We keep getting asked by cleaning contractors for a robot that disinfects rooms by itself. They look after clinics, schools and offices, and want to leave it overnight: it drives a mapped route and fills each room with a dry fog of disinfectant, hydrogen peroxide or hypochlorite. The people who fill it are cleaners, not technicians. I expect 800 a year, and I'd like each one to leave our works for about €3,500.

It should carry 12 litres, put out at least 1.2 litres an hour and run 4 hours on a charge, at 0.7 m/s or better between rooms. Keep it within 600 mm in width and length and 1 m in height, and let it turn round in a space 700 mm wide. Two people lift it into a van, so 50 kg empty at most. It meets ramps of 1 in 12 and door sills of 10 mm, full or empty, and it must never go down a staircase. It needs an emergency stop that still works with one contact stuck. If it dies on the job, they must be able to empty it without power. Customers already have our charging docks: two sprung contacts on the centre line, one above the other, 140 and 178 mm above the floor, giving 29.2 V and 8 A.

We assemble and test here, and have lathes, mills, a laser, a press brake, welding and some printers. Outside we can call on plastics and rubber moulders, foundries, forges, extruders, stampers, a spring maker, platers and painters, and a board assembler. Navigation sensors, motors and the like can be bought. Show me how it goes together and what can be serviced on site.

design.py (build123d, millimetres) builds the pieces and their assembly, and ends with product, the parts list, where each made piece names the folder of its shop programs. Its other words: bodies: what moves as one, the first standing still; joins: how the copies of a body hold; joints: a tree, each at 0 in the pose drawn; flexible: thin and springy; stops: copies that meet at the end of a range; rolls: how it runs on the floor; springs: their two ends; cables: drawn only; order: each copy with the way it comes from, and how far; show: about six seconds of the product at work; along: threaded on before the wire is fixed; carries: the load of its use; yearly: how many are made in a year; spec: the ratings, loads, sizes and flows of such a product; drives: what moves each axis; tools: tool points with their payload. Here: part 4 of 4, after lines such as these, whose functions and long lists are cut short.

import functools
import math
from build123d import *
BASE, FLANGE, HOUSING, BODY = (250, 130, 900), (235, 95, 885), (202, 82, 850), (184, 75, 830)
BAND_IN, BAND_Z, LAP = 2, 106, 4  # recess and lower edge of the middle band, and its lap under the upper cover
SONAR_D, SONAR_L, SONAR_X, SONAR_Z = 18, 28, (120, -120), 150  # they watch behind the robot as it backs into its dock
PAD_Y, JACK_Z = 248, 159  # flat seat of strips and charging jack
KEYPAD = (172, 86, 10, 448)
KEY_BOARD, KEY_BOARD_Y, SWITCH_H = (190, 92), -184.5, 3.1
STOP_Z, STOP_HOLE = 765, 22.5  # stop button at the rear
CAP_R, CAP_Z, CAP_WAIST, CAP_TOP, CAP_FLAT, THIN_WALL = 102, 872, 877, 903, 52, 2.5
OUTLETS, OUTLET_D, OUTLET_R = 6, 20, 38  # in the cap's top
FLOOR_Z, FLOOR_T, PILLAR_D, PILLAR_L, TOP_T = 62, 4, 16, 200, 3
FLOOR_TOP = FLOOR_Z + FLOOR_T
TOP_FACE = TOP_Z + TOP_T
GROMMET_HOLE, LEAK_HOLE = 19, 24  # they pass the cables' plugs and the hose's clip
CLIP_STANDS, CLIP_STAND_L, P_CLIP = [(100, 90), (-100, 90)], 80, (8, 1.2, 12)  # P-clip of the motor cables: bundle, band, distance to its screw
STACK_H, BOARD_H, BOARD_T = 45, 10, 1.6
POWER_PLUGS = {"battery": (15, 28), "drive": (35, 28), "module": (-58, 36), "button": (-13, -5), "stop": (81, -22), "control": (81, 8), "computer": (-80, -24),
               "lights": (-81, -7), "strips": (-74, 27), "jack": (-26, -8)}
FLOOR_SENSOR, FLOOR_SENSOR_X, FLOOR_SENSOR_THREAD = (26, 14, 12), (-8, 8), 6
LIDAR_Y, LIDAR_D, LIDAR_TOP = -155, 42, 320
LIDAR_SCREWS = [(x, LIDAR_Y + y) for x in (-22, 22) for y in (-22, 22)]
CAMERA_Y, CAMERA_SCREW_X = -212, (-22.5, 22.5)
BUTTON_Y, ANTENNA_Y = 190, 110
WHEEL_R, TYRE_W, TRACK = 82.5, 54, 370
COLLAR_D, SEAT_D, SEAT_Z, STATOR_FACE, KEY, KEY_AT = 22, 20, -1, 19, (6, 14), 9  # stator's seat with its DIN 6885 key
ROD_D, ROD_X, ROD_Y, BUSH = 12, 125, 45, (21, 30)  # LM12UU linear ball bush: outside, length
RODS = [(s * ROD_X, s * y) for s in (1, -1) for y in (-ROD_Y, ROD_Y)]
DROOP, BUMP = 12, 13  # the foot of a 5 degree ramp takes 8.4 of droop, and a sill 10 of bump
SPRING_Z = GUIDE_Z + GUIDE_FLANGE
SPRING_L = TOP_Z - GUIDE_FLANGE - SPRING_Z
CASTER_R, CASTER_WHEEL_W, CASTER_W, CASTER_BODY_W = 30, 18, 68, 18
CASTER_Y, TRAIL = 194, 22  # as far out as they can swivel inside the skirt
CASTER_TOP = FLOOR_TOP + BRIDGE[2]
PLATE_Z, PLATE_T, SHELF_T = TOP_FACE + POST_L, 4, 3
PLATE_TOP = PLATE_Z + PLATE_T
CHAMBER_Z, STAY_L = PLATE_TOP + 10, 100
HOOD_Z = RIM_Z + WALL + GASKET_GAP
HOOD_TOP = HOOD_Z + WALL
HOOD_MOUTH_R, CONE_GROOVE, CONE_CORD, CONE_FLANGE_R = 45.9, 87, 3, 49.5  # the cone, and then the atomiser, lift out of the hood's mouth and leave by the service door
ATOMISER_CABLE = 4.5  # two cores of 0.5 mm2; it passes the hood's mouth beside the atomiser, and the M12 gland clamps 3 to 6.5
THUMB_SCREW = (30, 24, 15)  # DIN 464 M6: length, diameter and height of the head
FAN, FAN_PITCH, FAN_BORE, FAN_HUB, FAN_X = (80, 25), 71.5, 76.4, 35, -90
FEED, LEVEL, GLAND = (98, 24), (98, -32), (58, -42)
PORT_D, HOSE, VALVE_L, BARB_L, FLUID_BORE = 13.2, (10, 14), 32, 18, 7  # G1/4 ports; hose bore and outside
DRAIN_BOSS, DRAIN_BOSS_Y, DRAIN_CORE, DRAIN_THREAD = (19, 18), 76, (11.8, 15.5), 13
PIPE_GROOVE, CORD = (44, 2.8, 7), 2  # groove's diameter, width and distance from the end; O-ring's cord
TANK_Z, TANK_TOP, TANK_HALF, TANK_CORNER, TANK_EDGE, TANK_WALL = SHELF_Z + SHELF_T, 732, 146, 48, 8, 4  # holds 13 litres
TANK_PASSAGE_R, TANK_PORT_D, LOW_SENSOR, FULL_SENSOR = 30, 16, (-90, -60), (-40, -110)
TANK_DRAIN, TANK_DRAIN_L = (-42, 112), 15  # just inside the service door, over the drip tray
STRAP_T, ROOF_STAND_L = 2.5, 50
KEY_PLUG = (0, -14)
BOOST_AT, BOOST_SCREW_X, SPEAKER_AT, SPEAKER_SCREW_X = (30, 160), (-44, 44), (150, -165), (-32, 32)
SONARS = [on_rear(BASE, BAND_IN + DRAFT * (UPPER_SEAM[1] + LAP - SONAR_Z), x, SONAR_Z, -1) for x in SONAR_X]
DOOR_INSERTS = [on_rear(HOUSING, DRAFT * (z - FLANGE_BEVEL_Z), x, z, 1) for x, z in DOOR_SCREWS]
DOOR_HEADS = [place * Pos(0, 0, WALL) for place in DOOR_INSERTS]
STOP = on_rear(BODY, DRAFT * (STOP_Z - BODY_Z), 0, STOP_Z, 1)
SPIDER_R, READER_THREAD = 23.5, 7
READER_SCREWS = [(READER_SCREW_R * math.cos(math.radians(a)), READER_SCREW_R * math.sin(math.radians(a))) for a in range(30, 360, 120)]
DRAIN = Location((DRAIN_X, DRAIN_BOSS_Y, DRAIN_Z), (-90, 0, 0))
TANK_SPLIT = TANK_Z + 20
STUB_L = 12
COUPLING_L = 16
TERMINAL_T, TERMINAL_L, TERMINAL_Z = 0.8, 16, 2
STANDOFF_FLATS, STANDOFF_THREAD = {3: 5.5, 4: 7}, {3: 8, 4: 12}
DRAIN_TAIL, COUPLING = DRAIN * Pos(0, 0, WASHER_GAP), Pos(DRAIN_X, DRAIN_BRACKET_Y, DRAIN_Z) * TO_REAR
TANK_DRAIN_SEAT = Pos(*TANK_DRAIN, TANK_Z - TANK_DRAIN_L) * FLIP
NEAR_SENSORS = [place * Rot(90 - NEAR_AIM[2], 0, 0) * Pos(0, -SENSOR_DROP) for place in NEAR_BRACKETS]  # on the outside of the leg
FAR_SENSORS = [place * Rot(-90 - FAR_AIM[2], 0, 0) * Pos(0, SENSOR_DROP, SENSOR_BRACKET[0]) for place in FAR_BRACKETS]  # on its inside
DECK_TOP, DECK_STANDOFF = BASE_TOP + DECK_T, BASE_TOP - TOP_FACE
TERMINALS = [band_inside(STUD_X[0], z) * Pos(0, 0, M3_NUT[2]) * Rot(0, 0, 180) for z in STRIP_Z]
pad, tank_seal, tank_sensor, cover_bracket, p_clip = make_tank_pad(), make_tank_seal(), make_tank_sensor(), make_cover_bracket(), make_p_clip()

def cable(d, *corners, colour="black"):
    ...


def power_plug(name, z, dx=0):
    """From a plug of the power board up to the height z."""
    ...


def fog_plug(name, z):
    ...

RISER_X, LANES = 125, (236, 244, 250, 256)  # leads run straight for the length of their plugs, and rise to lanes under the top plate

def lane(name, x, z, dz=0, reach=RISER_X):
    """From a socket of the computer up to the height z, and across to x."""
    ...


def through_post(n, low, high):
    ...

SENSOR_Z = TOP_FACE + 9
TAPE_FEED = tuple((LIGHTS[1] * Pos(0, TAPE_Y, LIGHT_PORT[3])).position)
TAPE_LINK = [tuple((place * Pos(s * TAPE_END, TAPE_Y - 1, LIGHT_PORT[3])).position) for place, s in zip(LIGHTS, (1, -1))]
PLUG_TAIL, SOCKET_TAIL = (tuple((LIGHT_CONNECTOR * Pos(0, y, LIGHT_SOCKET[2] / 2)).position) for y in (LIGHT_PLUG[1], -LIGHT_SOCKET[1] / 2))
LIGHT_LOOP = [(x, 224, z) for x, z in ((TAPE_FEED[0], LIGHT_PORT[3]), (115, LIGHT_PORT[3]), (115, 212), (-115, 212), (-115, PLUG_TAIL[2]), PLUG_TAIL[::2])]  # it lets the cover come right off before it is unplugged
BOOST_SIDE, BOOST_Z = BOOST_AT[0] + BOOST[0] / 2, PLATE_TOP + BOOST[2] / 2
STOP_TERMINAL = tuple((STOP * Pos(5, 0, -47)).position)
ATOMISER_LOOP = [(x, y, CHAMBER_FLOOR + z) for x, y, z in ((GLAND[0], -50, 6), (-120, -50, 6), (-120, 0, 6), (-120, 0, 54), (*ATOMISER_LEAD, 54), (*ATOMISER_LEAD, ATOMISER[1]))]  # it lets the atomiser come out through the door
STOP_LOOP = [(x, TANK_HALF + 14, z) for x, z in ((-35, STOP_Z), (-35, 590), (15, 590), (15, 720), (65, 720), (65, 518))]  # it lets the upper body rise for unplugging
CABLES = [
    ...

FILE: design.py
    cable(3, *lane("inertial", 46, LANES[1]), (46, 50, LANES[1]), (46, 50, SENSOR_Z), (46, 10, SENSOR_Z), (17, 10, SENSOR_Z), colour="grey"),
    cable(2.5, *lane("antenna", 53, LANES[1]), (53, 68, LANES[1]), (53, 68, TOP_FACE + 5), (53, ANTENNA_Y, TOP_FACE + 5), (22, ANTENNA_Y, TOP_FACE + 5)),
    cable(4, (0, BUTTON_Y, DECK_TOP - 30), (0, BUTTON_Y, LANES[2]), (POWER_PLUGS["button"][0], 150, LANES[2]), *power_plug("button", LANES[2])[::-1]),
    *[cable(3.5, *[tuple((place * Pos(along, 0, TERMINAL_Z)).position) for along in (TERMINAL_L - 8, TERMINAL_L + 12)], (x, 226.5, z), (x, y, z), *power_plug("strips", z, dx)[::-1], colour=colour)
      for place, (x, y, z, dx, colour) in zip(TERMINALS, ((-91, -110, 177, -2.5, "black"), (-97, -105, 184, 2.5, "red")))],
    cable(4, (0, PAD_Y - 13, JACK_Z), (0, 221, JACK_Z), (-98, 219, 168), (-98, -70, 168), (-98, -188, 192), *power_plug("jack", 192)[::-1]),
    cable(3, TAPE_FEED, *LIGHT_LOOP, PLUG_TAIL, colour="white"),
    cable(2, TAPE_LINK[0], *[(x, 232, z) for x, y, z in TAPE_LINK], TAPE_LINK[1], colour="white"),
    cable(3, SOCKET_TAIL, (SOCKET_TAIL[0], 110, SOCKET_TAIL[2]), (-68, 60, LANES[0]), (-68, -140, LANES[0]), *power_plug("lights", LANES[0])[::-1], colour="white"),
    cable(7.4, *power_plug("module", 231), *through_post(1, 231, 386), *fog_plug("supply", 386)[::-1]),
    cable(4, *lane("module", -90, LANES[1]), (-90, -75, LANES[1]), *through_post(0, LANES[1], 376), *fog_plug("bus", 376)[::-1], colour="grey"),
    cable(5, STOP_TERMINAL, (STOP_TERMINAL[0], 114, STOP_Z), (STOP_LOOP[0][0], 114, STOP_Z), *STOP_LOOP, *through_post(2, 240, STOP_LOOP[-1][2])[::-1], (90, 75, 240), (90, -166, 240), *power_plug("stop", 240)[::-1], colour="yellow"),
    cable(5, *fog_plug("boost", 400), (180, -100, 400), (180, 90, 400), (125, BOOST_AT[1] + 15, BOOST_Z), (BOOST_SIDE, BOOST_AT[1] + 15, BOOST_Z)),
    cable(ATOMISER_CABLE, (BOOST_SIDE, BOOST_AT[1] - 15, BOOST_Z), (95, BOOST_AT[1] - 15, BOOST_Z), (95, BOOST_AT[1] - 15, 494), (*GLAND, 494), (*GLAND, 425), *ATOMISER_LOOP),
    cable(3, *fog_plug("speaker", 374), (*SPEAKER_AT, 374), (*SPEAKER_AT, PLATE_TOP + 22)),
    cable(3.5, *fog_plug("feed", 466), (74, -60, 466), (74, FEED[1] + 22, 466), (FEED[0] - 10, FEED[1] + 22, 466)),
    cable(3, *fog_plug("level", 476), (*LEVEL, 476), (*LEVEL, HOOD_Z + 12), colour="grey"),
    cable(3, *fog_plug("fan", 460), (FAN_X, -70, 460), (FAN_X, 0.2 - FAN[0] / 2, 460)),
    cable(3, *fog_plug("tank", 500), (*LOW_SENSOR, 500), (*LOW_SENSOR, TANK_Z - 18), colour="grey"),
    cable(3, *fog_plug("full", 385), *[(40, -TANK_HALF - 12, z) for z in (500, 768)], (*FULL_SENSOR, 768), (*FULL_SENSOR, TANK_TOP + 18), colour="grey"),
    cable(3.4, *fog_plug("keypad", 370), (-105, -172, 370), (-105, -172, 396), *[(KEY_PLUG[0], KEY_BOARD_Y + BOARD_T + 2, z) for z in (396, KEYPAD[3] + KEY_PLUG[1])], colour="grey"),  # its loop lets the housing rise for unplugging
]


# ======== The product

def made(folder, material, finish, **more):
    return {"folder": folder, "material": material, "finish": finish, **more}


def bought(name, finish, material, grams, *threads):
    return {"bought": name, "finish": finish, "material": material, "grams": grams, **({"threads": list(threads)} if threads else {})}


PITCH = {3: 0.5, 4: 0.7, 5: 0.8, 6: 1, 8: 1, 12: 1.5, 18: 1, 19: 1, 22: 1.5, PORT_D: 1.337}


def thread(male, d, start, end, x=0, y=0):
    return {"male": male, "d": d, "pitch": PITCH[d], "from": [x, y, start], "to": [x, y, end]}


def standoff(d, length, grams, stud=6):
    foot = thread(True, d, 0, -stud) if stud else thread(False, d, 0, STANDOFF_THREAD[d])
    name = f"male-female hexagon standoff M{d} x {length:g} + {stud}" if stud else f"hexagon standoff M{d} x {length:g}"
    return bought(name, "zinc steel", "stainless steel 303", grams, thread(False, d, length, length - STANDOFF_THREAD[d]), foot)


def each(name, *numbers):
    """Names of copies: each("Pin", 3) is the third, each("Pin", 1, 4) the first four."""
    return [f"{name}-{n}" for n in range(numbers[0], numbers[-1] + 1)]


def put(copies, way=None, travel=40):
    return {"put": [copies] if isinstance(copies, str) else copies, **({"from": list(way), "travel": travel} if way else {})}


def group(name, way, travel, *steps):
    return [{"group": name, "steps": list(steps)}, put("@" + name, way, travel)]


UP, DOWN, FRONT, REAR = (0, 0, 1), (0, 0, -1), (0, -1, 0), (0, 1, 0)
STOP_OUT, DRAIN_OUT = (tuple(place.z_axis.direction) for place in (STOP, DRAIN))
STOP_IN = tuple(-v for v in STOP_OUT)
DRIVE_SIDES = (("left", 1, 1), ("right", 2, -1))
CASTER_ENDS = (("front", 1, -CASTER_Y), ("rear", 2, CASTER_Y))
WHITE, BLACK, TURQUOISE = "#f2f2f0 plastic", "#161616 plastic", "#35dcdc plastic"
CASTER = "twin-wheel swivel castor 60, plate 70 x 70, ball race, 60 kg"
MOTOR = "frameless outer-rotor brushless motor 116 x 26, 24 V 250 W at 400 rpm, 27 slots 30 poles, 0.4 N m/A, 6 N m rated, 18 N m peak, PTFE leads of 2.5 mm2"
CONNECTOR = "two-pole wire-to-wire connector, keyed and latching, 3 A, socket with screw flanges"
FAN_NAME, STOP_NAME = "axial fan with brushless motor, 80 x 80 x 25, 24 V 2.4 W, 64 m3/h, potted to IP68", "emergency stop button 22 mm, 40 mm head, twist release, 2 NC"


def drive_unit(side, n, s):
    out, inward, first, last = (s, 0, 0), (-s, 0, 0), 2 * n - 1, 2 * n
    return group(f"{side} drive", UP, 220,
                 put(f"Hub-{n}"), {"put": [f"Tyre-{n}"], "in_place": "poured"}, put([f"Bearing inner ring-{last}", f"Bearing outer ring-{last}"], inward, 70),
                 put(f"Encoder ring-{n}", inward, 70), put(f"Motor rotor-{n}", inward, 60),
                 *group(f"{side} stator", inward, 80, put(f"Axle-{n}"), put([f"Key-{n}", f"Slot liner-{n}"], UP, 15),
                        *group(f"{side} hub cover", inward, 80, put(f"Hub cover-{n}"), put([f"Bearing inner ring-{first}", f"Bearing outer ring-{first}"], out, 20)),  # a sleeve presses the inner ring, through the seal's seat
                        put(f"Shaft seal-{n}", inward, 65), put(f"Axle bush-{n}", inward, 15),
                        put(f"Motor stator-{n}", out, 60), put(f"Circlip-{n}", out, 25), put(f"Encoder reader-{n}", out, 25), put(each("Reader screw", 3 * n - 2, 3 * n), out, 15)),
                 put(each("Hub screw", 6 * n - 5, 6 * n), inward, 20),
                 *group(f"{side} carrier", UP, 100, put(f"Carrier-{n}"), put(each("Bush", first, last), DOWN, 35), put(each("Bush", first + 4, last + 4), UP, 35)),
                 put(f"Axle clamp-{n}", DOWN, 20), put(each("Clamp screw", 4 * n - 3, 4 * n), DOWN, 25))


def caster_bridge(end, n, y):
    return group(f"{end} bridge", UP, 100, put(f"Caster bridge-{n}"), put(each("Bridge nut", 8 * n - 7, 8 * n), UP, 10))


def caster(n):
    return put([f"Caster plate-{n}", f"Caster body-{n}", *each("Caster wheel", 2 * n - 1, 2 * n)], DOWN, 60)


def charging_strip(n):
    return group(f"charging strip {n}", REAR, 25, put(f"Charging strip-{n}"), put(each("Strip stud", 2 * n - 1, 2 * n), REAR, 20))


def fit_sonar(n):
    out = SONARS[n - 1].z_axis.direction
    return [put(f"Sonar-{n}", tuple(out), 35), put(f"Sonar nut-{n}", tuple(-out), 35)]


def along_axes(name, places, travel):
    return [put(f"{name}-{n}", tuple(place.z_axis.direction), travel) for n, place in enumerate(places, 1)]


def fit_floor_sensor(n, bracket, way):
    ahead = (NEAR_SENSORS + FAR_SENSORS)[n - 1].z_axis.direction
    return group(f"floor sensor {n}", way, 40, put(bracket), put(f"Floor sensor-{n}", tuple(ahead), 20), put(each("Floor sensor screw", 2 * n - 1, 2 * n), tuple(-ahead), 15))


def cover_bracket(side, n, s):
    return group(f"{side} cover bracket", DOWN, 30, put(f"Cover bracket-{n}"), put(each("Cover nut", 2 * n - 1, 2 * n), (-s, 0, 0), 10))


product = {
    "name": "Autonomous disinfectant fogging robot",
    "yearly": 800,
    "pieces": {
        "Floor plate": made("floor_plate", "mild steel S235", "black paint"),
        "Top plate": made("top_plate", "mild steel S235", "black paint"),
        "Pillar": made("pillar", "aluminium 6061-T6", "aluminium"),
        "Guide rod": made("guide_rod", "hardened shaft steel", "chrome"),
        "Post": made("post", "aluminium 6063-T6", "#161616 paint"),
        "Caster bridge": made("caster_bridge", "structural steel S355", "black paint"),
        "Carrier": made("carrier", "aluminium 6061-T6", "aluminium"),
        "Axle clamp": made("axle_clamp", "structural steel S355", "zinc steel"),
        "Spring guide": made("spring_guide", "acetal (POM)", "white plastic"),
        "Rubber stop": made("rubber_stop", "rubber EPDM", "black rubber"),
        "Buffer": made("buffer", "rubber EPDM", "black rubber"),
        "Spring": made("spring", "spring steel", "blackened steel"),
        "Tyre": made("tyre", "rubber EPDM", "black rubber"),  # a non-marking compound of 80 Shore A, which bears peroxide and hypochlorite
        "Hub": made("hub", "aluminium A356", "#161616 paint"),
        "Hub cover": made("hub_cover", "aluminium A356", "#161616 paint"),
        "Axle": made("axle", "alloy steel 42CrMo4", "blackened steel"),
        "Slot liner": made("slot_liner", "silicone", "black rubber"),
        "Battery hatch": made("battery_hatch", "galvanised steel DX51D", "zinc steel"),
        "Battery pad": made("battery_pad", "foam", "dark grey rubber"),
        "Battery box": made("battery_box", "galvanised steel DX51D", "zinc steel"),
        "Electronics bracket": made("electronics_bracket", "galvanised steel DX51D", "zinc steel"),
        "Camera bracket": made("camera_bracket", "galvanised steel DX51D", "zinc steel"),
        "Near sensor bracket": made("near_sensor_bracket", "galvanised steel DX51D", "zinc steel"),
        "Far sensor bracket": made("far_sensor_bracket", "galvanised steel DX51D", "zinc steel"),
        "Cover bracket": made("cover_bracket", "galvanised steel DX51D", "zinc steel"),
        "Drain bracket": made("drain_bracket", "stainless steel 316", "stainless steel"),
        "Power board": made("power_board", "FR4", "green plastic"),
        "Fog board": made("fog_board", "FR4", "green plastic"),
        "Keypad board": made("keypad_board", "FR4", "green plastic"),
        "Lower cover": made("lower_cover", "ABS", WHITE),
        "Middle cover": made("middle_cover", "ABS", WHITE),
        "Upper front cover": made("upper_front_cover", "ABS", WHITE),
        "Upper rear cover": made("upper_rear_cover", "ABS", WHITE),
        "Sensor window": made("sensor_window", "acrylic", BLACK),  # dark, and clear to infrared
        "Range window": made("range_window", "acrylic", BLACK),
        "Light strip": made("light_strip", "PC", TURQUOISE),
        "Charging strip": made("charging_strip", "brass C260", "nickel"),
        "Deck": made("deck", "ABS", BLACK),
        "Module plate": made("module_plate", "aluminium 5052-H32", "aluminium"),
        "Drip tray": made("drip_tray", "PP", "grey plastic"),
        "Chamber": made("chamber", "PP", "light grey plastic"),
        "Gasket": made("gasket", "foam", "black rubber"),  # closed-cell EPDM
        "Hood": made("hood", "PP", "light grey plastic"),
        "Fog cone": made("fog_cone", "PP", "light grey plastic"),
        "Air duct": made("air_duct", "PP", "light grey plastic"),
        "Fan filter": made("fan_filter", "foam", "dark grey rubber"),  # open-cell and washable; it stops the fog's droplets
        "Feed hose": made("feed_hose", "silicone", "clear", tube=HOSE[1]),
        "Drain hose": made("drain_hose", "silicone", "clear", tube=HOSE[1]),
        "Leak hose": made("leak_hose", "silicone", "clear", tube=HOSE[1]),
        "Fog pipe": made("fog_pipe", "PP", "grey plastic"),
        "Tank shelf": made("tank_shelf", "aluminium 5052-H32", "aluminium"),
        "Tank": made("tank", "HDPE", "#dfe6e8 plastic"),
        "Tank strap": made("tank_strap", "aluminium 5052-H32", "aluminium"),
        "Tank pad": made("tank_pad", "foam", "dark grey rubber"),
        "Lower housing": made("lower_housing", "ABS", WHITE),
        "Service door": made("service_door", "ABS", WHITE),
        "Keypad bezel": made("keypad_bezel", "ABS", BLACK),
        "Key mat": made("key_mat", "silicone", "#242424 plastic"),
        "Upper body": made("upper_body", "ABS", WHITE),
        "Collar": made("collar", "PP", WHITE),
        "Head": made("head", "PP", WHITE),
        "Cap": made("cap", "PP", TURQUOISE),
        "Filler sleeve": made("filler_sleeve", "silicone", "#e4e4e4 plastic"),
        "Fill plug": made("fill_plug", "silicone", "#e4e4e4 plastic"),
        "Caster plate": bought(CASTER, "zinc steel", "steel", 230),
        "Caster body": bought(CASTER, BLACK, "PA6-GF30", 90),
        "Caster wheel": bought(CASTER, "black rubber", "polyurethane on PA6", 50),
        "Motor stator": bought(MOTOR, "copper", "electrical steel and copper", 950, *[thread(False, 3, STATOR_FACE, STATOR_FACE - READER_THREAD, x, y) for x, y in READER_SCREWS]),
        "Motor rotor": bought(MOTOR, "steel", "steel and neodymium magnets", 520),
        "Encoder ring": bought("magnetic pole ring 54 x 38 x 4 for a 14 bit encoder", "dark grey plastic", "bonded ferrite", 14),
        "Encoder reader": bought("magnetic encoder reader 14 bit, 5 V, A B Z and PWM", "green plastic", "FR4", 9),
        "Bearing inner ring": {"bought": "BEARING 6003"},
        "Bearing outer ring": {"bought": "BEARING 6003"},
        "Shaft seal": bought("rotary shaft seal 17 x 30 x 7, type A, nbr", "black rubber", "rubber", 7.4),
        "Key": bought("parallel key DIN6885 A 6 x 6 x 14, steel C45", "steel", "steel C45", 3.6),
        "Circlip": bought("shaft circlip DIN 471 20 x 1.2, groove 19 x 1.3", "blackened steel", "spring steel", 1.3) | {"flexible": True},
        "Axle bush": bought("split cable bush for a 10 mm hole", BLACK, "pa6", 0.3),
        "P-clip": bought("nylon P-clip 8 mm, 10 wide, M4, black", BLACK, "pa6", 0.75),
        "Ring terminal": bought("crimp ring terminal M3, blue, 1.5-2.5 mm2", "tin", "copper, tinned", 0.7),
        "Bush": bought("linear ball bush 12 x 21 x 30, standard, 410 N", "ground steel", "bearing steel", 32),
        "Battery": bought("lithium iron phosphate battery pack 25.6 V 30 Ah, 60 A, with protection, thermistor and a gauge on RS-485", "blue plastic", "cells in a case", 6200),
        "Motor driver": bought("two-channel hub motor servo driver 24 V, 15 A rated and 45 A peak a channel, supply limited to 35 A, CAN, with dynamic brake", "#2b2b2b paint", "aluminium", 430),
        "Computer": bought("fanless navigation computer 12 V 20 W with Wi-Fi, USB, CAN, RS-485 and digital inputs and outputs", "aluminium", "aluminium", 650),
        "Lidar": bought("2D time-of-flight lidar 25 m, 5 V 2 W, sealed head", "#242424 plastic", "PC", 130, *[thread(False, 3, 0, 7, x, y - LIDAR_Y) for x, y in LIDAR_SCREWS]),
        "Depth camera": bought("stereo depth camera 90 x 25 x 25, USB 5 V 2 W", "aluminium", "aluminium", 72,
                               *[{"male": False, "d": 3, "pitch": PITCH[3], "from": [x, 0, 0], "to": [x, -6, 0]} for x in CAMERA_SCREW_X]),
        "Range sensor": bought("infrared range sensor 5 V 0.4 W", BLACK, "ABS", 8),
        "Floor sensor": bought("infrared time-of-flight cliff sensor 30 mm to 4 m, 100 Hz, 5 V 0.3 W", BLACK, "ABS", 7, *[thread(False, 3, 0, FLOOR_SENSOR_THREAD, x) for x in FLOOR_SENSOR_X]),
        "Sonar": bought("sealed ultrasonic range sensor M18 x 1, 30 mm to 3 m, 5 V 0.1 W", WHITE, "PBT", 14, thread(True, SONAR_D, 0, -SONAR_L)),
        "Sonar nut": bought("plastic nut M18 x 1", BLACK, "pa6", 1.5, thread(False, SONAR_D, 0, 4)),
        "Inertial sensor": bought("nine-axis inertial sensor 5 V 0.2 W", "red paint", "aluminium", 25),
        "Antenna": bought("Wi-Fi puck antenna 2.4 and 5 GHz, self-adhesive", BLACK, "ABS", 25),
        "LED tape": bought("LED tape 12 V 1 W, 100 x 8, self-adhesive", "white plastic", "polyimide", 2),
        "Light socket": bought(CONNECTOR, BLACK, "pa6", 3),
        "Light plug": bought(CONNECTOR, BLACK, "pa6", 1),
        "Charging jack": {"bought": "JACK 5.5x2.1"},
        "Jack nut": bought("panel nut M8 x 1", "nickel", "brass", 1, thread(False, 8, 0, 2)),
        "Power button": bought("sealed latching power switch for a 19 mm hole, 24 V 5 A", "stainless steel", "stainless steel", 22, thread(True, 19, 0, -16)),
        "Button nut": bought("panel nut M19 x 1", "nickel", "brass", 3, thread(False, 19, 0, 3)),
        "Atomiser": bought("round ultrasonic atomiser, 6 discs of 20 mm at 1.7 MHz, 36 V 110 W, 1.5 l/h, with dry-run cut-out", "stainless steel", "stainless steel 316", 700),
        "Atomiser screw": bought("knurled thumb screw M6 x 30, with collar, head 24 x 15", "stainless steel", "stainless steel 316", 32, thread(True, 6, 0, -THUMB_SCREW[0])),
        "Fan frame": bought(FAN_NAME, BLACK, "pbt, glass-filled", 43.5),
        "Fan rotor": bought(FAN_NAME, "dark grey plastic", "pbt, glass-filled", 30),
        "Solenoid valve": bought("solenoid valve 2/2, direct acting, closed at rest, G1/4 and 10 mm barb, 24 V 4.8 W, PP and FKM", "white plastic", "PP", 95, thread(True, PORT_D, 0, -STUB_L)),
        "Float valve": bought("upright float valve G1/4, PP and FKM", "white plastic", "PP", 28, thread(False, PORT_D, 0, -11)),
        "Hose tail": bought("hose barb fitting G1/4, hose 10 mm, straight, PP", "white plastic", "PP", 4, thread(True, PORT_D, 0, -STUB_L)),
        "Back nut": bought("back nut G1/4", "white plastic", "PP", 2, thread(False, PORT_D, 0, -6)),
        "Sealing washer": bought("flat sealing washer for G1/4, 13.2 x 20 x 1.5", "black rubber", "rubber FKM", 0.5),
        "Drain coupling": bought("self-closing bulkhead drain coupling G1/4, opened by screwing on its hose, 10 mm barb, PP and FKM", "white plastic", "PP", 6, thread(True, PORT_D, 0, -STUB_L)),
        "Level switch": bought("reed float switch M8 x 1, PP", "white plastic", "PP", 8, thread(True, 8, 0, 12)),
        "Level switch nut": bought("plastic nut M8 x 1", "white plastic", "PP", 1, thread(False, 8, 0, 4)),
        "Base grommet": bought(f"split rubber grommet for a {GROMMET_HOLE} mm hole, {TOP_T} mm panel", "black rubber", "rubber EPDM", 2),
        "Module grommet": bought(f"split rubber grommet for a {GROMMET_HOLE} mm hole, {PLATE_T} mm panel", "black rubber", "rubber EPDM", 2),
        "Cable gland": {"bought": "GLAND M12", "material": "pa6", "finish": "light grey plastic"},
        "Gland nut": bought("gland locknut M12 x 1.5", "light grey plastic", "pa6", 1, thread(False, 12, 0, 5)),
        "Hose clip": bought("spring band hose clip 14 mm, stainless", "stainless steel", "stainless spring steel 301", 3),
        "O-ring": {"bought": f"ORING {PIPE_GROOVE[0]}x{CORD}", "material": "rubber EPDM"},
        "Cone ring": {"bought": f"ORING {CONE_GROOVE}x{CONE_CORD}", "material": "rubber EPDM"},
        "Tank seal": bought("top-hat tank grommet for a 16 mm hole, 12 mm bore", "black rubber", "rubber FKM", 2),
        "Tank outlet": bought("spin-weld tank outlet for a 16 mm hole, 10 mm barb", "white plastic", "HDPE", 4),
        "Tank boss": bought("spin-weld tank boss for a 16 mm hole, tapped G1/4", "white plastic", "HDPE", 5, thread(False, PORT_D, -TANK_DRAIN_L, DRAIN_THREAD - TANK_DRAIN_L)),
        "Tank coupling": bought("self-closing drain coupling G1/4, opened by screwing on its hose, PP and FKM", "white plastic", "PP", 5, thread(True, PORT_D, 0, -STUB_L)),
        "Tank sensor": bought("push-in optical level sensor 5 V", BLACK, "PP", 9),
        "Boost converter": bought("sealed boost converter 24 V to 36 V, 5 A", "aluminium", "aluminium", 290),
        "Speaker": bought("boxed loudspeaker 50 mm, 8 ohm 3 W", BLACK, "ABS", 45),
        "Stop button body": bought(STOP_NAME, "yellow plastic", "pa6", 14, thread(True, 22, -0.5, -13)),
        "Stop button head": bought(STOP_NAME, "red plastic", "pa6", 14),
        "Stop button nut": bought(STOP_NAME, "grey plastic", "pa6", 4, thread(False, 22, -2, -8)),
        "Stop button contacts": bought(STOP_NAME, "grey plastic", "pa6", 28),
        "Board standoff": standoff(3, BOARD_H, 2),
        "Stack standoff": standoff(3, STACK_H, 9),
        "Deck standoff": standoff(3, DECK_STANDOFF, 4),
        "Cover standoff": standoff(4, BAND_Z - FLOOR_TOP, 11, stud=0),
        "Chamber standoff": standoff(4, STAY_L, 31, stud=0),
        "Clip standoff": standoff(4, CLIP_STAND_L, 26),
        "Roof standoff": standoff(4, ROOF_STAND_L, 16),
        "Door insert": {"bought": "INSERT M3x4"},
        "Rod screw": bought("flanged button head socket screw M6 x 12", "zinc steel", "steel 10.9", 4.6, thread(True, 6, 0, -12)),
        "Clinch nut": {"bought": "CLINCH M4"},
        "Bridge nut": {"bought": "CLINCH M5"},
        "Cover nut": {"bought": "CLINCH M3"},
        "Strip stud": {"bought": "STUD M3x15"},
        "Strip nut": {"bought": "ISO4032 M3"},
        "Lock nut": {"bought": "ISO10511 M3"},
        **{name + " screw": {"bought": size} for size, names in {
            "ISO7380 M6x16": ("Frame", "Post"), "ISO4762 M6x20": ("Clamp",), "ISO7380 M5x10": ("Caster", "Bridge"),
            "ISO7380 M4x16": ("Lower cover",), "ISO7380 M4x10": ("Middle cover", "Standoff", "Strap", "Housing"), "ISO7380 M4x8": ("Bracket", "Clip"), "ISO7380 M4x6": ("Box", "Hatch"),
            "ISO10642 M4x12": ("Hub",), "ISO10642 M3x8": ("Deck", "Side"), "ISO7380 M3x6": ("Board", "Stack", "Camera", "Sensor", "Floor sensor", "Socket", "Unit", "Cover bracket", "Reader"), "ISO7380 M3x8": ("Lidar",),
            "TAPPING 3x8": ("Keypad",)}.items() for name in names},
        **{name + " screw": {"bought": size, "material": "stainless steel 316", "finish": "stainless steel"} for name, size in {  # where the disinfectant reaches
            "Fan": "TAPPING 3.5x35", "Hood": "ISO7380 M4x16", "Collar": "ISO7380 M4x10", "Drain": "ISO7380 M3x6", "Door": "ISO10642 M3x8"}.items()},
    },
    "bodies": {
        "frame": ["Floor plate-1"],
        **{f"{side} carrier": [*(f"{name}-{n}" for name in ("Carrier", "Axle clamp", "Axle", "Key", "Circlip", "Slot liner", "Axle bush", "Motor stator", "Encoder reader")), *each("Clamp screw", 4 * n - 3, 4 * n),
                               *each("Reader screw", 3 * n - 2, 3 * n), *(copy for name, skip in (("Bush", 0), ("Bush", 4), ("Spring guide", 0), ("Bearing inner ring", 0)) for copy in each(name, 2 * n - 1 + skip, 2 * n + skip))]
           for side, n, s in DRIVE_SIDES},
        **{f"{side} wheel": [*(f"{name}-{n}" for name in ("Hub", "Hub cover", "Tyre", "Motor rotor", "Encoder ring", "Shaft seal")), *each("Bearing outer ring", 2 * n - 1, 2 * n), *each("Hub screw", 6 * n - 5, 6 * n)]
           for side, n, s in DRIVE_SIDES},
        **{f"{end} caster": [f"Caster body-{n}"] for end, n, y in CASTER_ENDS},
        **{f"{end} caster {side} wheel": [f"Caster wheel-{2 * n + k - 2}"] for end, n, y in CASTER_ENDS for side, k, s in DRIVE_SIDES},
        "fan rotor": ["Fan rotor-1"],
        "stop button": ["Stop button head-1"],
    },
    "joins": [
        *[[f"{a}-{n}", f"{b}-{n}", how] for n in (1, 2) for a, b, how in (
            ("Tyre", "Hub", "overmould"), ("Motor rotor", "Hub", "glue"), ("Encoder ring", "Hub", "glue"), ("Shaft seal", "Hub cover", "press"), ("Key", "Axle", "press"),
            ("Circlip", "Axle", "snap"), ("Slot liner", "Axle", "press"), ("Axle bush", "Axle", "press"), ("LED tape", "Light strip", "glue"))],
        *[[f"Bearing inner ring-{2 * n - 1}", f"Axle-{n}", "press"] for n in (1, 2)],  # the outboard ring floats; this one has a j5 transition fit
        *[[f"Bearing outer ring-{k}", f"{'Hub cover' if k % 2 else 'Hub'}-{(k + 1) // 2}", "press"] for k in range(1, 5)],
        *[[f"Bush-{k + 1}", f"Carrier-{k % 4 // 2 + 1}", "glue"] for k in range(8)],
        *[[f"{name}-{k}", f"Guide rod-{k}", "press"] for name in ("Rubber stop", "Buffer") for k in range(1, 5)],
        *[[copy, "Upper front cover-1", "glue"] for copy in ("Sensor window-1", "Range window-1")],
        *[[copy, "Upper rear cover-1", "glue"] for copy in each("Light strip", 1, 2)],
        *[[f"Bridge nut-{k + 1}", f"Caster bridge-{k // 8 + 1}", "press"] for k in range(16)],  # these nuts and studs clinch: the sheet flows into a groove under their ribs
        *[[f"{a}-{k + 1}", f"{b}-{k // 2 + 1}", "press"] for k in range(4) for a, b in (("Cover nut", "Cover bracket"), ("Strip stud", "Charging strip"))],
        *[[f"Clinch nut-{k}", "Tank strap-1" if k <= 4 else "Tank shelf-1", "press"] for k in range(1, 13)],
        *[[copy, "Lower housing-1", "press"] for copy in each("Door insert", 1, 4)],  # set with heat
        *[[copy, "Tank strap-1", "glue"] for copy in each("Tank pad", 1, 2)],
        *[[copy, "Tank-1", "press"] for copy in ("Tank seal-1", "Tank seal-2", "Filler sleeve-1")],
        ["Tank outlet-1", "Tank-1", "weld"], ["Tank boss-1", "Tank-1", "weld"], ["Tank sensor-1", "Tank seal-1", "press"], ["Tank sensor-2", "Tank seal-2", "press"],
        ["Filler sleeve-1", "Upper body-1", "press"], ["Fill plug-1", "Filler sleeve-1", "press"],
        *[[f"{a}-{n}", b, "press"] for n in (1, 2, 3) for a, b in (("Base grommet", "Top plate-1"), ("Module grommet", "Module plate-1"))],
        ["Battery pad-1", "Battery box-1", "glue"], ["Antenna-1", "Top plate-1", "glue"], ["Keypad bezel-1", "Lower housing-1", "glue"], ["Cap-1", "Head-1", "snap"],
        ["Feed hose-1", "Solenoid valve-1", "press"], ["Feed hose-1", "Tank outlet-1", "press"], ["Drain hose-1", "Hose tail-1", "press"], ["Drain hose-1", "Drain coupling-1", "press"], ["Leak hose-1", "Drip tray-1", "press"],
        *[[f"Hose clip-{k + 1}", ("Feed hose-1", "Drain hose-1", "Leak hose-1")[k // 2], "clamp"] for k in range(5)],
        *[[ring_name, copy, "press"] for ring_name, pair in (("Cone ring-1", ("Hood-1", "Fog cone-1")), ("O-ring-1", ("Fog cone-1", "Fog pipe-1")), ("O-ring-2", ("Head-1", "Fog pipe-1"))) for copy in pair],  # push fits
        ["Fan filter-1", "Service door-1", "press"],
    ],
    "joints": [
        *[{"name": f"{side} suspension", "type": "slide", "on": "frame", "moves": f"{side} carrier", "at": [s * ROD_X, 0, WHEEL_R], "axis": [0, 0, 1], "range": [-DROOP, BUMP]} for side, n, s in DRIVE_SIDES],
        *[{"name": f"{side} wheel", "type": "hinge", "on": f"{side} carrier", "moves": f"{side} wheel", "at": [s * TRACK / 2, 0, WHEEL_R], "axis": [1, 0, 0]} for side, n, s in DRIVE_SIDES],
        *[{"name": f"{end} caster", "type": "hinge", "on": "frame", "moves": f"{end} caster", "at": [0, y, CASTER_TOP], "axis": [0, 0, 1]} for end, n, y in CASTER_ENDS],
        *[{"name": f"{end} caster {side} wheel", "type": "hinge", "on": f"{end} caster", "moves": f"{end} caster {side} wheel", "at": [s * (CASTER_W - CASTER_WHEEL_W) / 2, y + TRAIL, CASTER_R], "axis": [1, 0, 0]}
          for end, n, y in CASTER_ENDS for side, k, s in DRIVE_SIDES],
        {"name": "fan", "type": "hinge", "on": "frame", "moves": "fan rotor", "at": [FAN_X, 0, HOOD_TOP], "axis": [0, 0, 1]},
        {"name": "stop button", "type": "slide", "on": "frame", "moves": "stop button", "at": list(STOP.position), "axis": list(STOP_IN), "range": [0, 5]},
    ],
    "stops": [stop for side, n, s in DRIVE_SIDES for stop in (
        {"joint": f"{side} suspension", "at": -DROOP, "between": [f"Carrier-{n}", f"Rubber stop-{2 * n}"]},
        {"joint": f"{side} suspension", "at": BUMP, "between": [f"Spring guide-{2 * n}", f"Spring guide-{2 * n + 4}"]})],
    "springs": [{"copy": f"Spring-{k + 1}", "from": ["frame", [x, y, SPRING_Z + SPRING_L]], "to": ["left carrier" if x > 0 else "right carrier", [x, y, SPRING_Z]]} for k, (x, y) in enumerate(RODS)],
    "drives": [
        *[{"joint": f"{side} wheel", "by": [f"Motor stator-{n}", f"Motor rotor-{n}"], "rated": 6, "peak": 18, "speed": 1020, "brake": False} for side, n, s in DRIVE_SIDES],  # 170 rpm at most; it works at 0.8 m/s, changes speed by 0.5 m/s2, and reverses only to dock, at 0.2 m/s
        {"joint": "fan", "by": ["Fan frame-1", "Fan rotor-1"], "rated": 0.004, "peak": 0.008, "speed": 18000, "brake": False},
    ],
    "tools": [{"on": "Tank-1", "at": [0, 0, TANK_SPLIT], "payload_kg": 12}],
    "carries": [{"on": ["Tank-1"], "newtons": 120}],
    "rolls": {"along": list(FRONT), "wheels": [*([f"{side} wheel", f"Tyre-{n}"] for side, n, s in DRIVE_SIDES),
                                               *([f"{end} caster {side} wheel", f"Caster wheel-{2 * n + k - 2}"] for end, n, y in CASTER_ENDS for side, k, s in DRIVE_SIDES)]},

    # Rails
    #   battery    25.6 V, 60 A        pack with its own protection -> power board, two cores of 6 mm2; each branch has its own fuse
    #   drive      25.6 V, 40 A fuse   two stop relays of 40 A in series -> motor driver, two cores of 6 mm2; 8 A at work, 35 A at most. A small relay and 10 ohm pre-charge it past the second
    #   fog        25.6 V, 10 A fuse   fog relay -> fog board, for atomiser and fan only; a cable of three cores of 1.5 mm2 through the left front post; 5 A
    #   module     25.6 V, 2 A fuse    power button -> that cable's third core -> fog board's logic, keys, speaker, level sensors and feed valve; 0.5 A; the stop button leaves it on
    #   36 V, 3 A                      boost converter, switched by the fog board -> atomiser, through the hood's gland
    #   12 V, 3 A  5 A fuse            step-down on the power board, behind the power button -> computer, LED tapes, charge relay
    #   5 V                            computer's sockets, 1.5 A -> lidar, camera, sonars, floor, range and inertial sensors; driver -> encoders; fog board, 1 A -> its logic and the tank sensors
    #   charge     29.2 V, 8 A         strips through a diode and the charge relay, or jack through a diode (3 A) -> 10 A fuse -> battery; the computer senses the dock's voltage before it closes the relay
    # Loads and inputs
    #   hub motors        the driver's two channels, 15 A rated and 45 A peak, three leads of 2.5 mm2 through each hollow axle; the driver brakes and holds them, and shorts them when its rail is cut
    #   wheel encoders    the driver's inputs, a lead beside the phases; the driver is on the computer's CAN bus
    #   stop button       a cable of its own through the left rear post; each contact opens the coil of one stop relay, and the second those of the pre-charge and fog relays too, so either alone
    #                     cuts the drives. They stay open until the start key has the computer give a new start; it reads both contacts and the voltage behind each stop relay, and can drop the relays itself
    #   fan, feed valve   a transistor with a diode each, on the fog board
    #   LED tapes         a transistor on the power board -> socket under the top plate's rear edge -> plug and loop on the upper rear cover -> left tape -> right tape
    #   level switch, tank sensors, keypad, speaker    plugs of the fog board, which talks to the computer by RS-485 through the right front post; it calls out when the tank is full
    #   lidar, camera, sonars, floor, range and inertial sensors, antenna, battery's gauge    sockets in the computer's ends, behind the upper rear cover
    "cables": CABLES,
    "order": [
        put("Floor plate-1"),
        put(each("Pillar", 1, 4) + each("Guide rod", 1, 4), UP), put(each("Frame screw", 1, 4) + each("Rod screw", 1, 4), DOWN, 25),
        *[step for n in range(1, 5) for step in fit_floor_sensor(n, f"Near sensor bracket-{n}", UP)], put(each("Sensor screw", 5, 12), UP, 15),
        put("Lower cover-1", DOWN, 75), put(each("Cover standoff", 1, 4), UP, 70), put(each("Lower cover screw", 1, 4), DOWN, 25),
        *[step for end in CASTER_ENDS for step in caster_bridge(*end)], put(each("Bridge screw", 1, 8), DOWN, 15),
        put(each("Rubber stop", 1, 4), UP, 210),
        *[step for side in DRIVE_SIDES for step in drive_unit(*side)],
        put(each("Spring guide", 1, 4), UP, 110), put(each("Buffer", 1, 4), UP, 75), put(each("Spring", 1, 4), UP, 110), put(each("Spring guide", 5, 8), UP, 45),
        put("Battery hatch-1", DOWN, 20), put(each("Hatch screw", 1, 4), DOWN, 15), put("Battery-1", UP, 210),
        *group("battery box", UP, 210, put("Battery box-1"), put("Battery pad-1", DOWN, 160)), put(each("Box screw", 1, 4), UP, 15),
        put(each("Electronics bracket", 1, 2), UP, 210), put(each("Bracket screw", 1, 8) + each("Clip standoff", 1, 2), UP, 15), put(each("P-clip", 1, 2), UP), put(each("Clip screw", 1, 2), UP, 15),
        put("Motor driver-1", UP, 130), put(each("Stack screw", 1, 4), UP, 15), put(each("Stack standoff", 1, 4) + each("Board standoff", 1, 6), UP, 15),
        put(["Computer-1", "Power board-1"], UP, 120), put(each("Stack screw", 5, 8) + each("Board screw", 1, 6), UP, 15),
        *group("middle cover", UP, 180, put("Middle cover-1"), *charging_strip(1), *charging_strip(2), put("Charging jack-1", REAR, 20), put(each("Strip nut", 1, 4) + ["Jack nut-1"], FRONT, 20),
               put(each("Ring terminal", 1, 2), FRONT, 20), put(each("Lock nut", 1, 4), FRONT, 20)),
        put(each("Middle cover screw", 1, 4), UP, 15), *fit_sonar(1), *fit_sonar(2),
        *group("top plate", UP, 80, put("Top plate-1"), put(each("Base grommet", 1, 3), DOWN, 15), put(each("Post", 1, 4) + ["Lidar-1", "Range sensor-1", "Inertial sensor-1", "Antenna-1"], UP),
               put(each("Post screw", 1, 8) + each("Lidar screw", 1, 4), DOWN, 25), put(each("Sensor screw", 1, 4) + each("Deck standoff", 1, 6), UP, 15),
               put("Camera bracket-1", DOWN), *[step for side in DRIVE_SIDES for step in cover_bracket(*side)], put(each("Camera screw", 3, 4) + each("Cover bracket screw", 1, 4), DOWN, 15),
               put("Depth camera-1", FRONT), put(each("Camera screw", 1, 2), REAR, 15),
               *[step for n in (1, 2) for step in fit_floor_sensor(n + 4, f"Far sensor bracket-{n}", DOWN)], put("Light socket-1", DOWN), put(each("Sensor screw", 13, 16) + each("Socket screw", 1, 2), DOWN, 15)),
        put(each("Frame screw", 5, 8) + each("Rod screw", 5, 8), UP, 25),
        *group("deck", UP, 80, put("Deck-1"), put("Power button-1", UP), put("Button nut-1", DOWN)), put(each("Deck screw", 1, 6), UP, 20),
        *group("module plate", UP, 40, put("Module plate-1"), put(each("Pillar", 5, 8) + each("Chamber standoff", 1, 6) + each("Module grommet", 1, 3), UP), put(each("Frame screw", 9, 12) + each("Standoff screw", 1, 6), DOWN, 25)),
        put(each("Post screw", 9, 16), UP, 25),
        *group("drip tray", UP, 300, put("Drip tray-1"), put("Leak hose-1", DOWN, 25), put("Hose clip-5", DOWN, 290)),
        put(["Boost converter-1", "Speaker-1", *each("Board standoff", 7, 12)], UP), put(each("Unit screw", 1, 4), UP, 15), put("Fog board-1", UP), put(each("Board screw", 7, 12), UP, 15),
        *group("chamber", UP, 210, put("Chamber-1"), put("Sealing washer-1", DRAIN_OUT, 15), put("Hose tail-1", DRAIN_OUT, 25), put("Atomiser-1", UP, 110), put("Atomiser screw-1", UP)),
        put("Drain hose-1", DRAIN_OUT, 25), put(each("Hose clip", 3, 4), DRAIN_OUT, 125),
        *group("drain bracket", REAR, 30, put("Drain bracket-1"), put("Drain coupling-1", REAR, 35), put("Back nut-1", FRONT, 35)), put(each("Drain screw", 1, 2), UP, 15),
        put("Gasket-1", UP),
        *group("hood", UP, 160, put("Hood-1"), put(["Solenoid valve-1", "Cable gland-1", "Fan frame-1", "Fan rotor-1"], UP), put(["Float valve-1", "Level switch-1", "Gland nut-1"], DOWN, 25), put("Level switch nut-1", UP, 20)),
        put(each("Hood screw", 1, 6), UP, 25), put("Air duct-1", UP), put(each("Fan screw", 1, 4), UP, 45),
        *group("fog cone", UP, 20, put("Fog cone-1"), put("Cone ring-1", DOWN, 15)),
        *group("shelf", UP, 40, put("Tank shelf-1"), put(each("Clinch nut", 5, 12), DOWN, 10)), put(each("Frame screw", 13, 16), UP, 25),
        *group("tank", UP, 70, put("Tank-1"), put(["Tank seal-1", "Tank outlet-1", "Tank boss-1"], DOWN, 15), put("Tank seal-2", UP, 15), put(["Tank sensor-1", "Feed hose-1"], DOWN, 25), put("Tank sensor-2", UP, 25),
               put("Sealing washer-2", DOWN, 15), put("Tank coupling-1", DOWN, 25), put(each("Hose clip", 1, 2), DOWN, 60)),  # pliers hold the lower clip open until its hose is home; both are in view under the shelf
        *group("strap", UP, 260, put("Tank strap-1"), put(each("Clinch nut", 1, 4) + each("Tank pad", 1, 2), DOWN, 20), put(each("Roof standoff", 1, 4), UP, 15)), put(each("Strap screw", 1, 4), UP, 20),
        *group("lower housing", UP, 480, put("Lower housing-1"), *along_axes("Door insert", DOOR_INSERTS, 10), put("Keypad bezel-1", REAR, 25), put("Key mat-1", REAR, 25), put("Keypad board-1", REAR, 20),
               put(each("Keypad screw", 1, 8), REAR, 15)),
        put(each("Housing screw", 1, 4), UP, 15),
        *group("upper body", UP, 280, put("Upper body-1"), put(["Stop button body-1", "Stop button head-1"], STOP_OUT, 25), put("Stop button nut-1", STOP_IN, 20), put("Stop button contacts-1", STOP_IN, 20)),
        # What follows comes off again for service, while all of the above stays in place
        *group("fog pipe", UP, 320, put("Fog pipe-1"), put("O-ring-1", DOWN, 15)), put("Collar-1", UP), put(each("Collar screw", 1, 4), UP, 20), put("O-ring-2", UP, 15),
        put("Filler sleeve-1", UP, 35), put("Head-1", UP), put("Cap-1", UP, 20), put("Fill plug-1", UP, 20),
        *group("door", REAR, 40, put("Service door-1"), put("Fan filter-1", FRONT, 20)), *along_axes("Door screw", DOOR_HEADS, 15),
        caster(1), caster(2), put(each("Caster screw", 1, 8)[::2], DOWN, 70),
        *[{"put": each("Caster screw", 1, 8)[k::4], "path": [[0, 0, -11], [x, 0, 0], [0, 0, -60]]} for k, x in ((1, -14), (3, 14))],  # the caster is swivelled to uncover these
        *group("upper front cover", FRONT, 260, put("Upper front cover-1"), put(["Sensor window-1", "Range window-1"], REAR, 20)),
        put("Light plug-1", REAR, 20),  # on its loop, with the rear cover held behind the robot
        *group("upper rear cover", REAR, 260, put("Upper rear cover-1"), put(each("Light strip", 1, 2), FRONT, 20), put(each("LED tape", 1, 2), FRONT, 20)),
        *[put([f"Side screw-{n}", f"Side screw-{n + 2}"], (s, 0, 0), 15) for side, n, s in DRIVE_SIDES],
    ],
    "show": [
        {"move": {"roll": 600, "fan": 1440}, "seconds": 2},
        {"move": {"left suspension": 10, "right suspension": 10, "fan": 1800}, "seconds": 0.5},
        {"move": {"left suspension": 0, "right suspension": 0, "fan": 2160}, "seconds": 0.5},
        {"move": {"front caster": 180, "rear caster": -180, "fan": 2880}, "seconds": 1},
        {"move": {"roll": 0, "fan": 4320}, "seconds": 2},
    ],
    "spec": {"size": [2 * BASE[0], 2 * BASE[0], CAP_TOP], "grams": 45000,
             "volts": 24, "watts": 185, "run_hours": 4,
             "flows": [{"of": "water", "bar": 0.03, "in": [*FEED, TANK_Z + 2], "out": [FEED[0] + 9, FEED[1], HOOD_Z - 15.5], "bore": 5},
                       {"of": "air", "bar": 0.0005, "in": [FAN_X, FAN_BORE / 3, HOOD_Z + 1], "out": [OUTLET_R, 0, CAP_TOP - 1.5], "bore": 15},
                       {"of": "water", "bar": 0.004, "in": list((DRAIN_TAIL * Pos(0, 0, 2 - STUB_L)).position), "out": list((COUPLING * Pos(0, 0, COUPLING_L - 2)).position), "bore": 5},
                       {"of": "water", "bar": 0.02, "in": [*TANK_DRAIN, TANK_Z + 2], "out": list((TANK_DRAIN_SEAT * Pos(0, 0, COUPLING_L - 1)).position), "bore": 5}]},
}
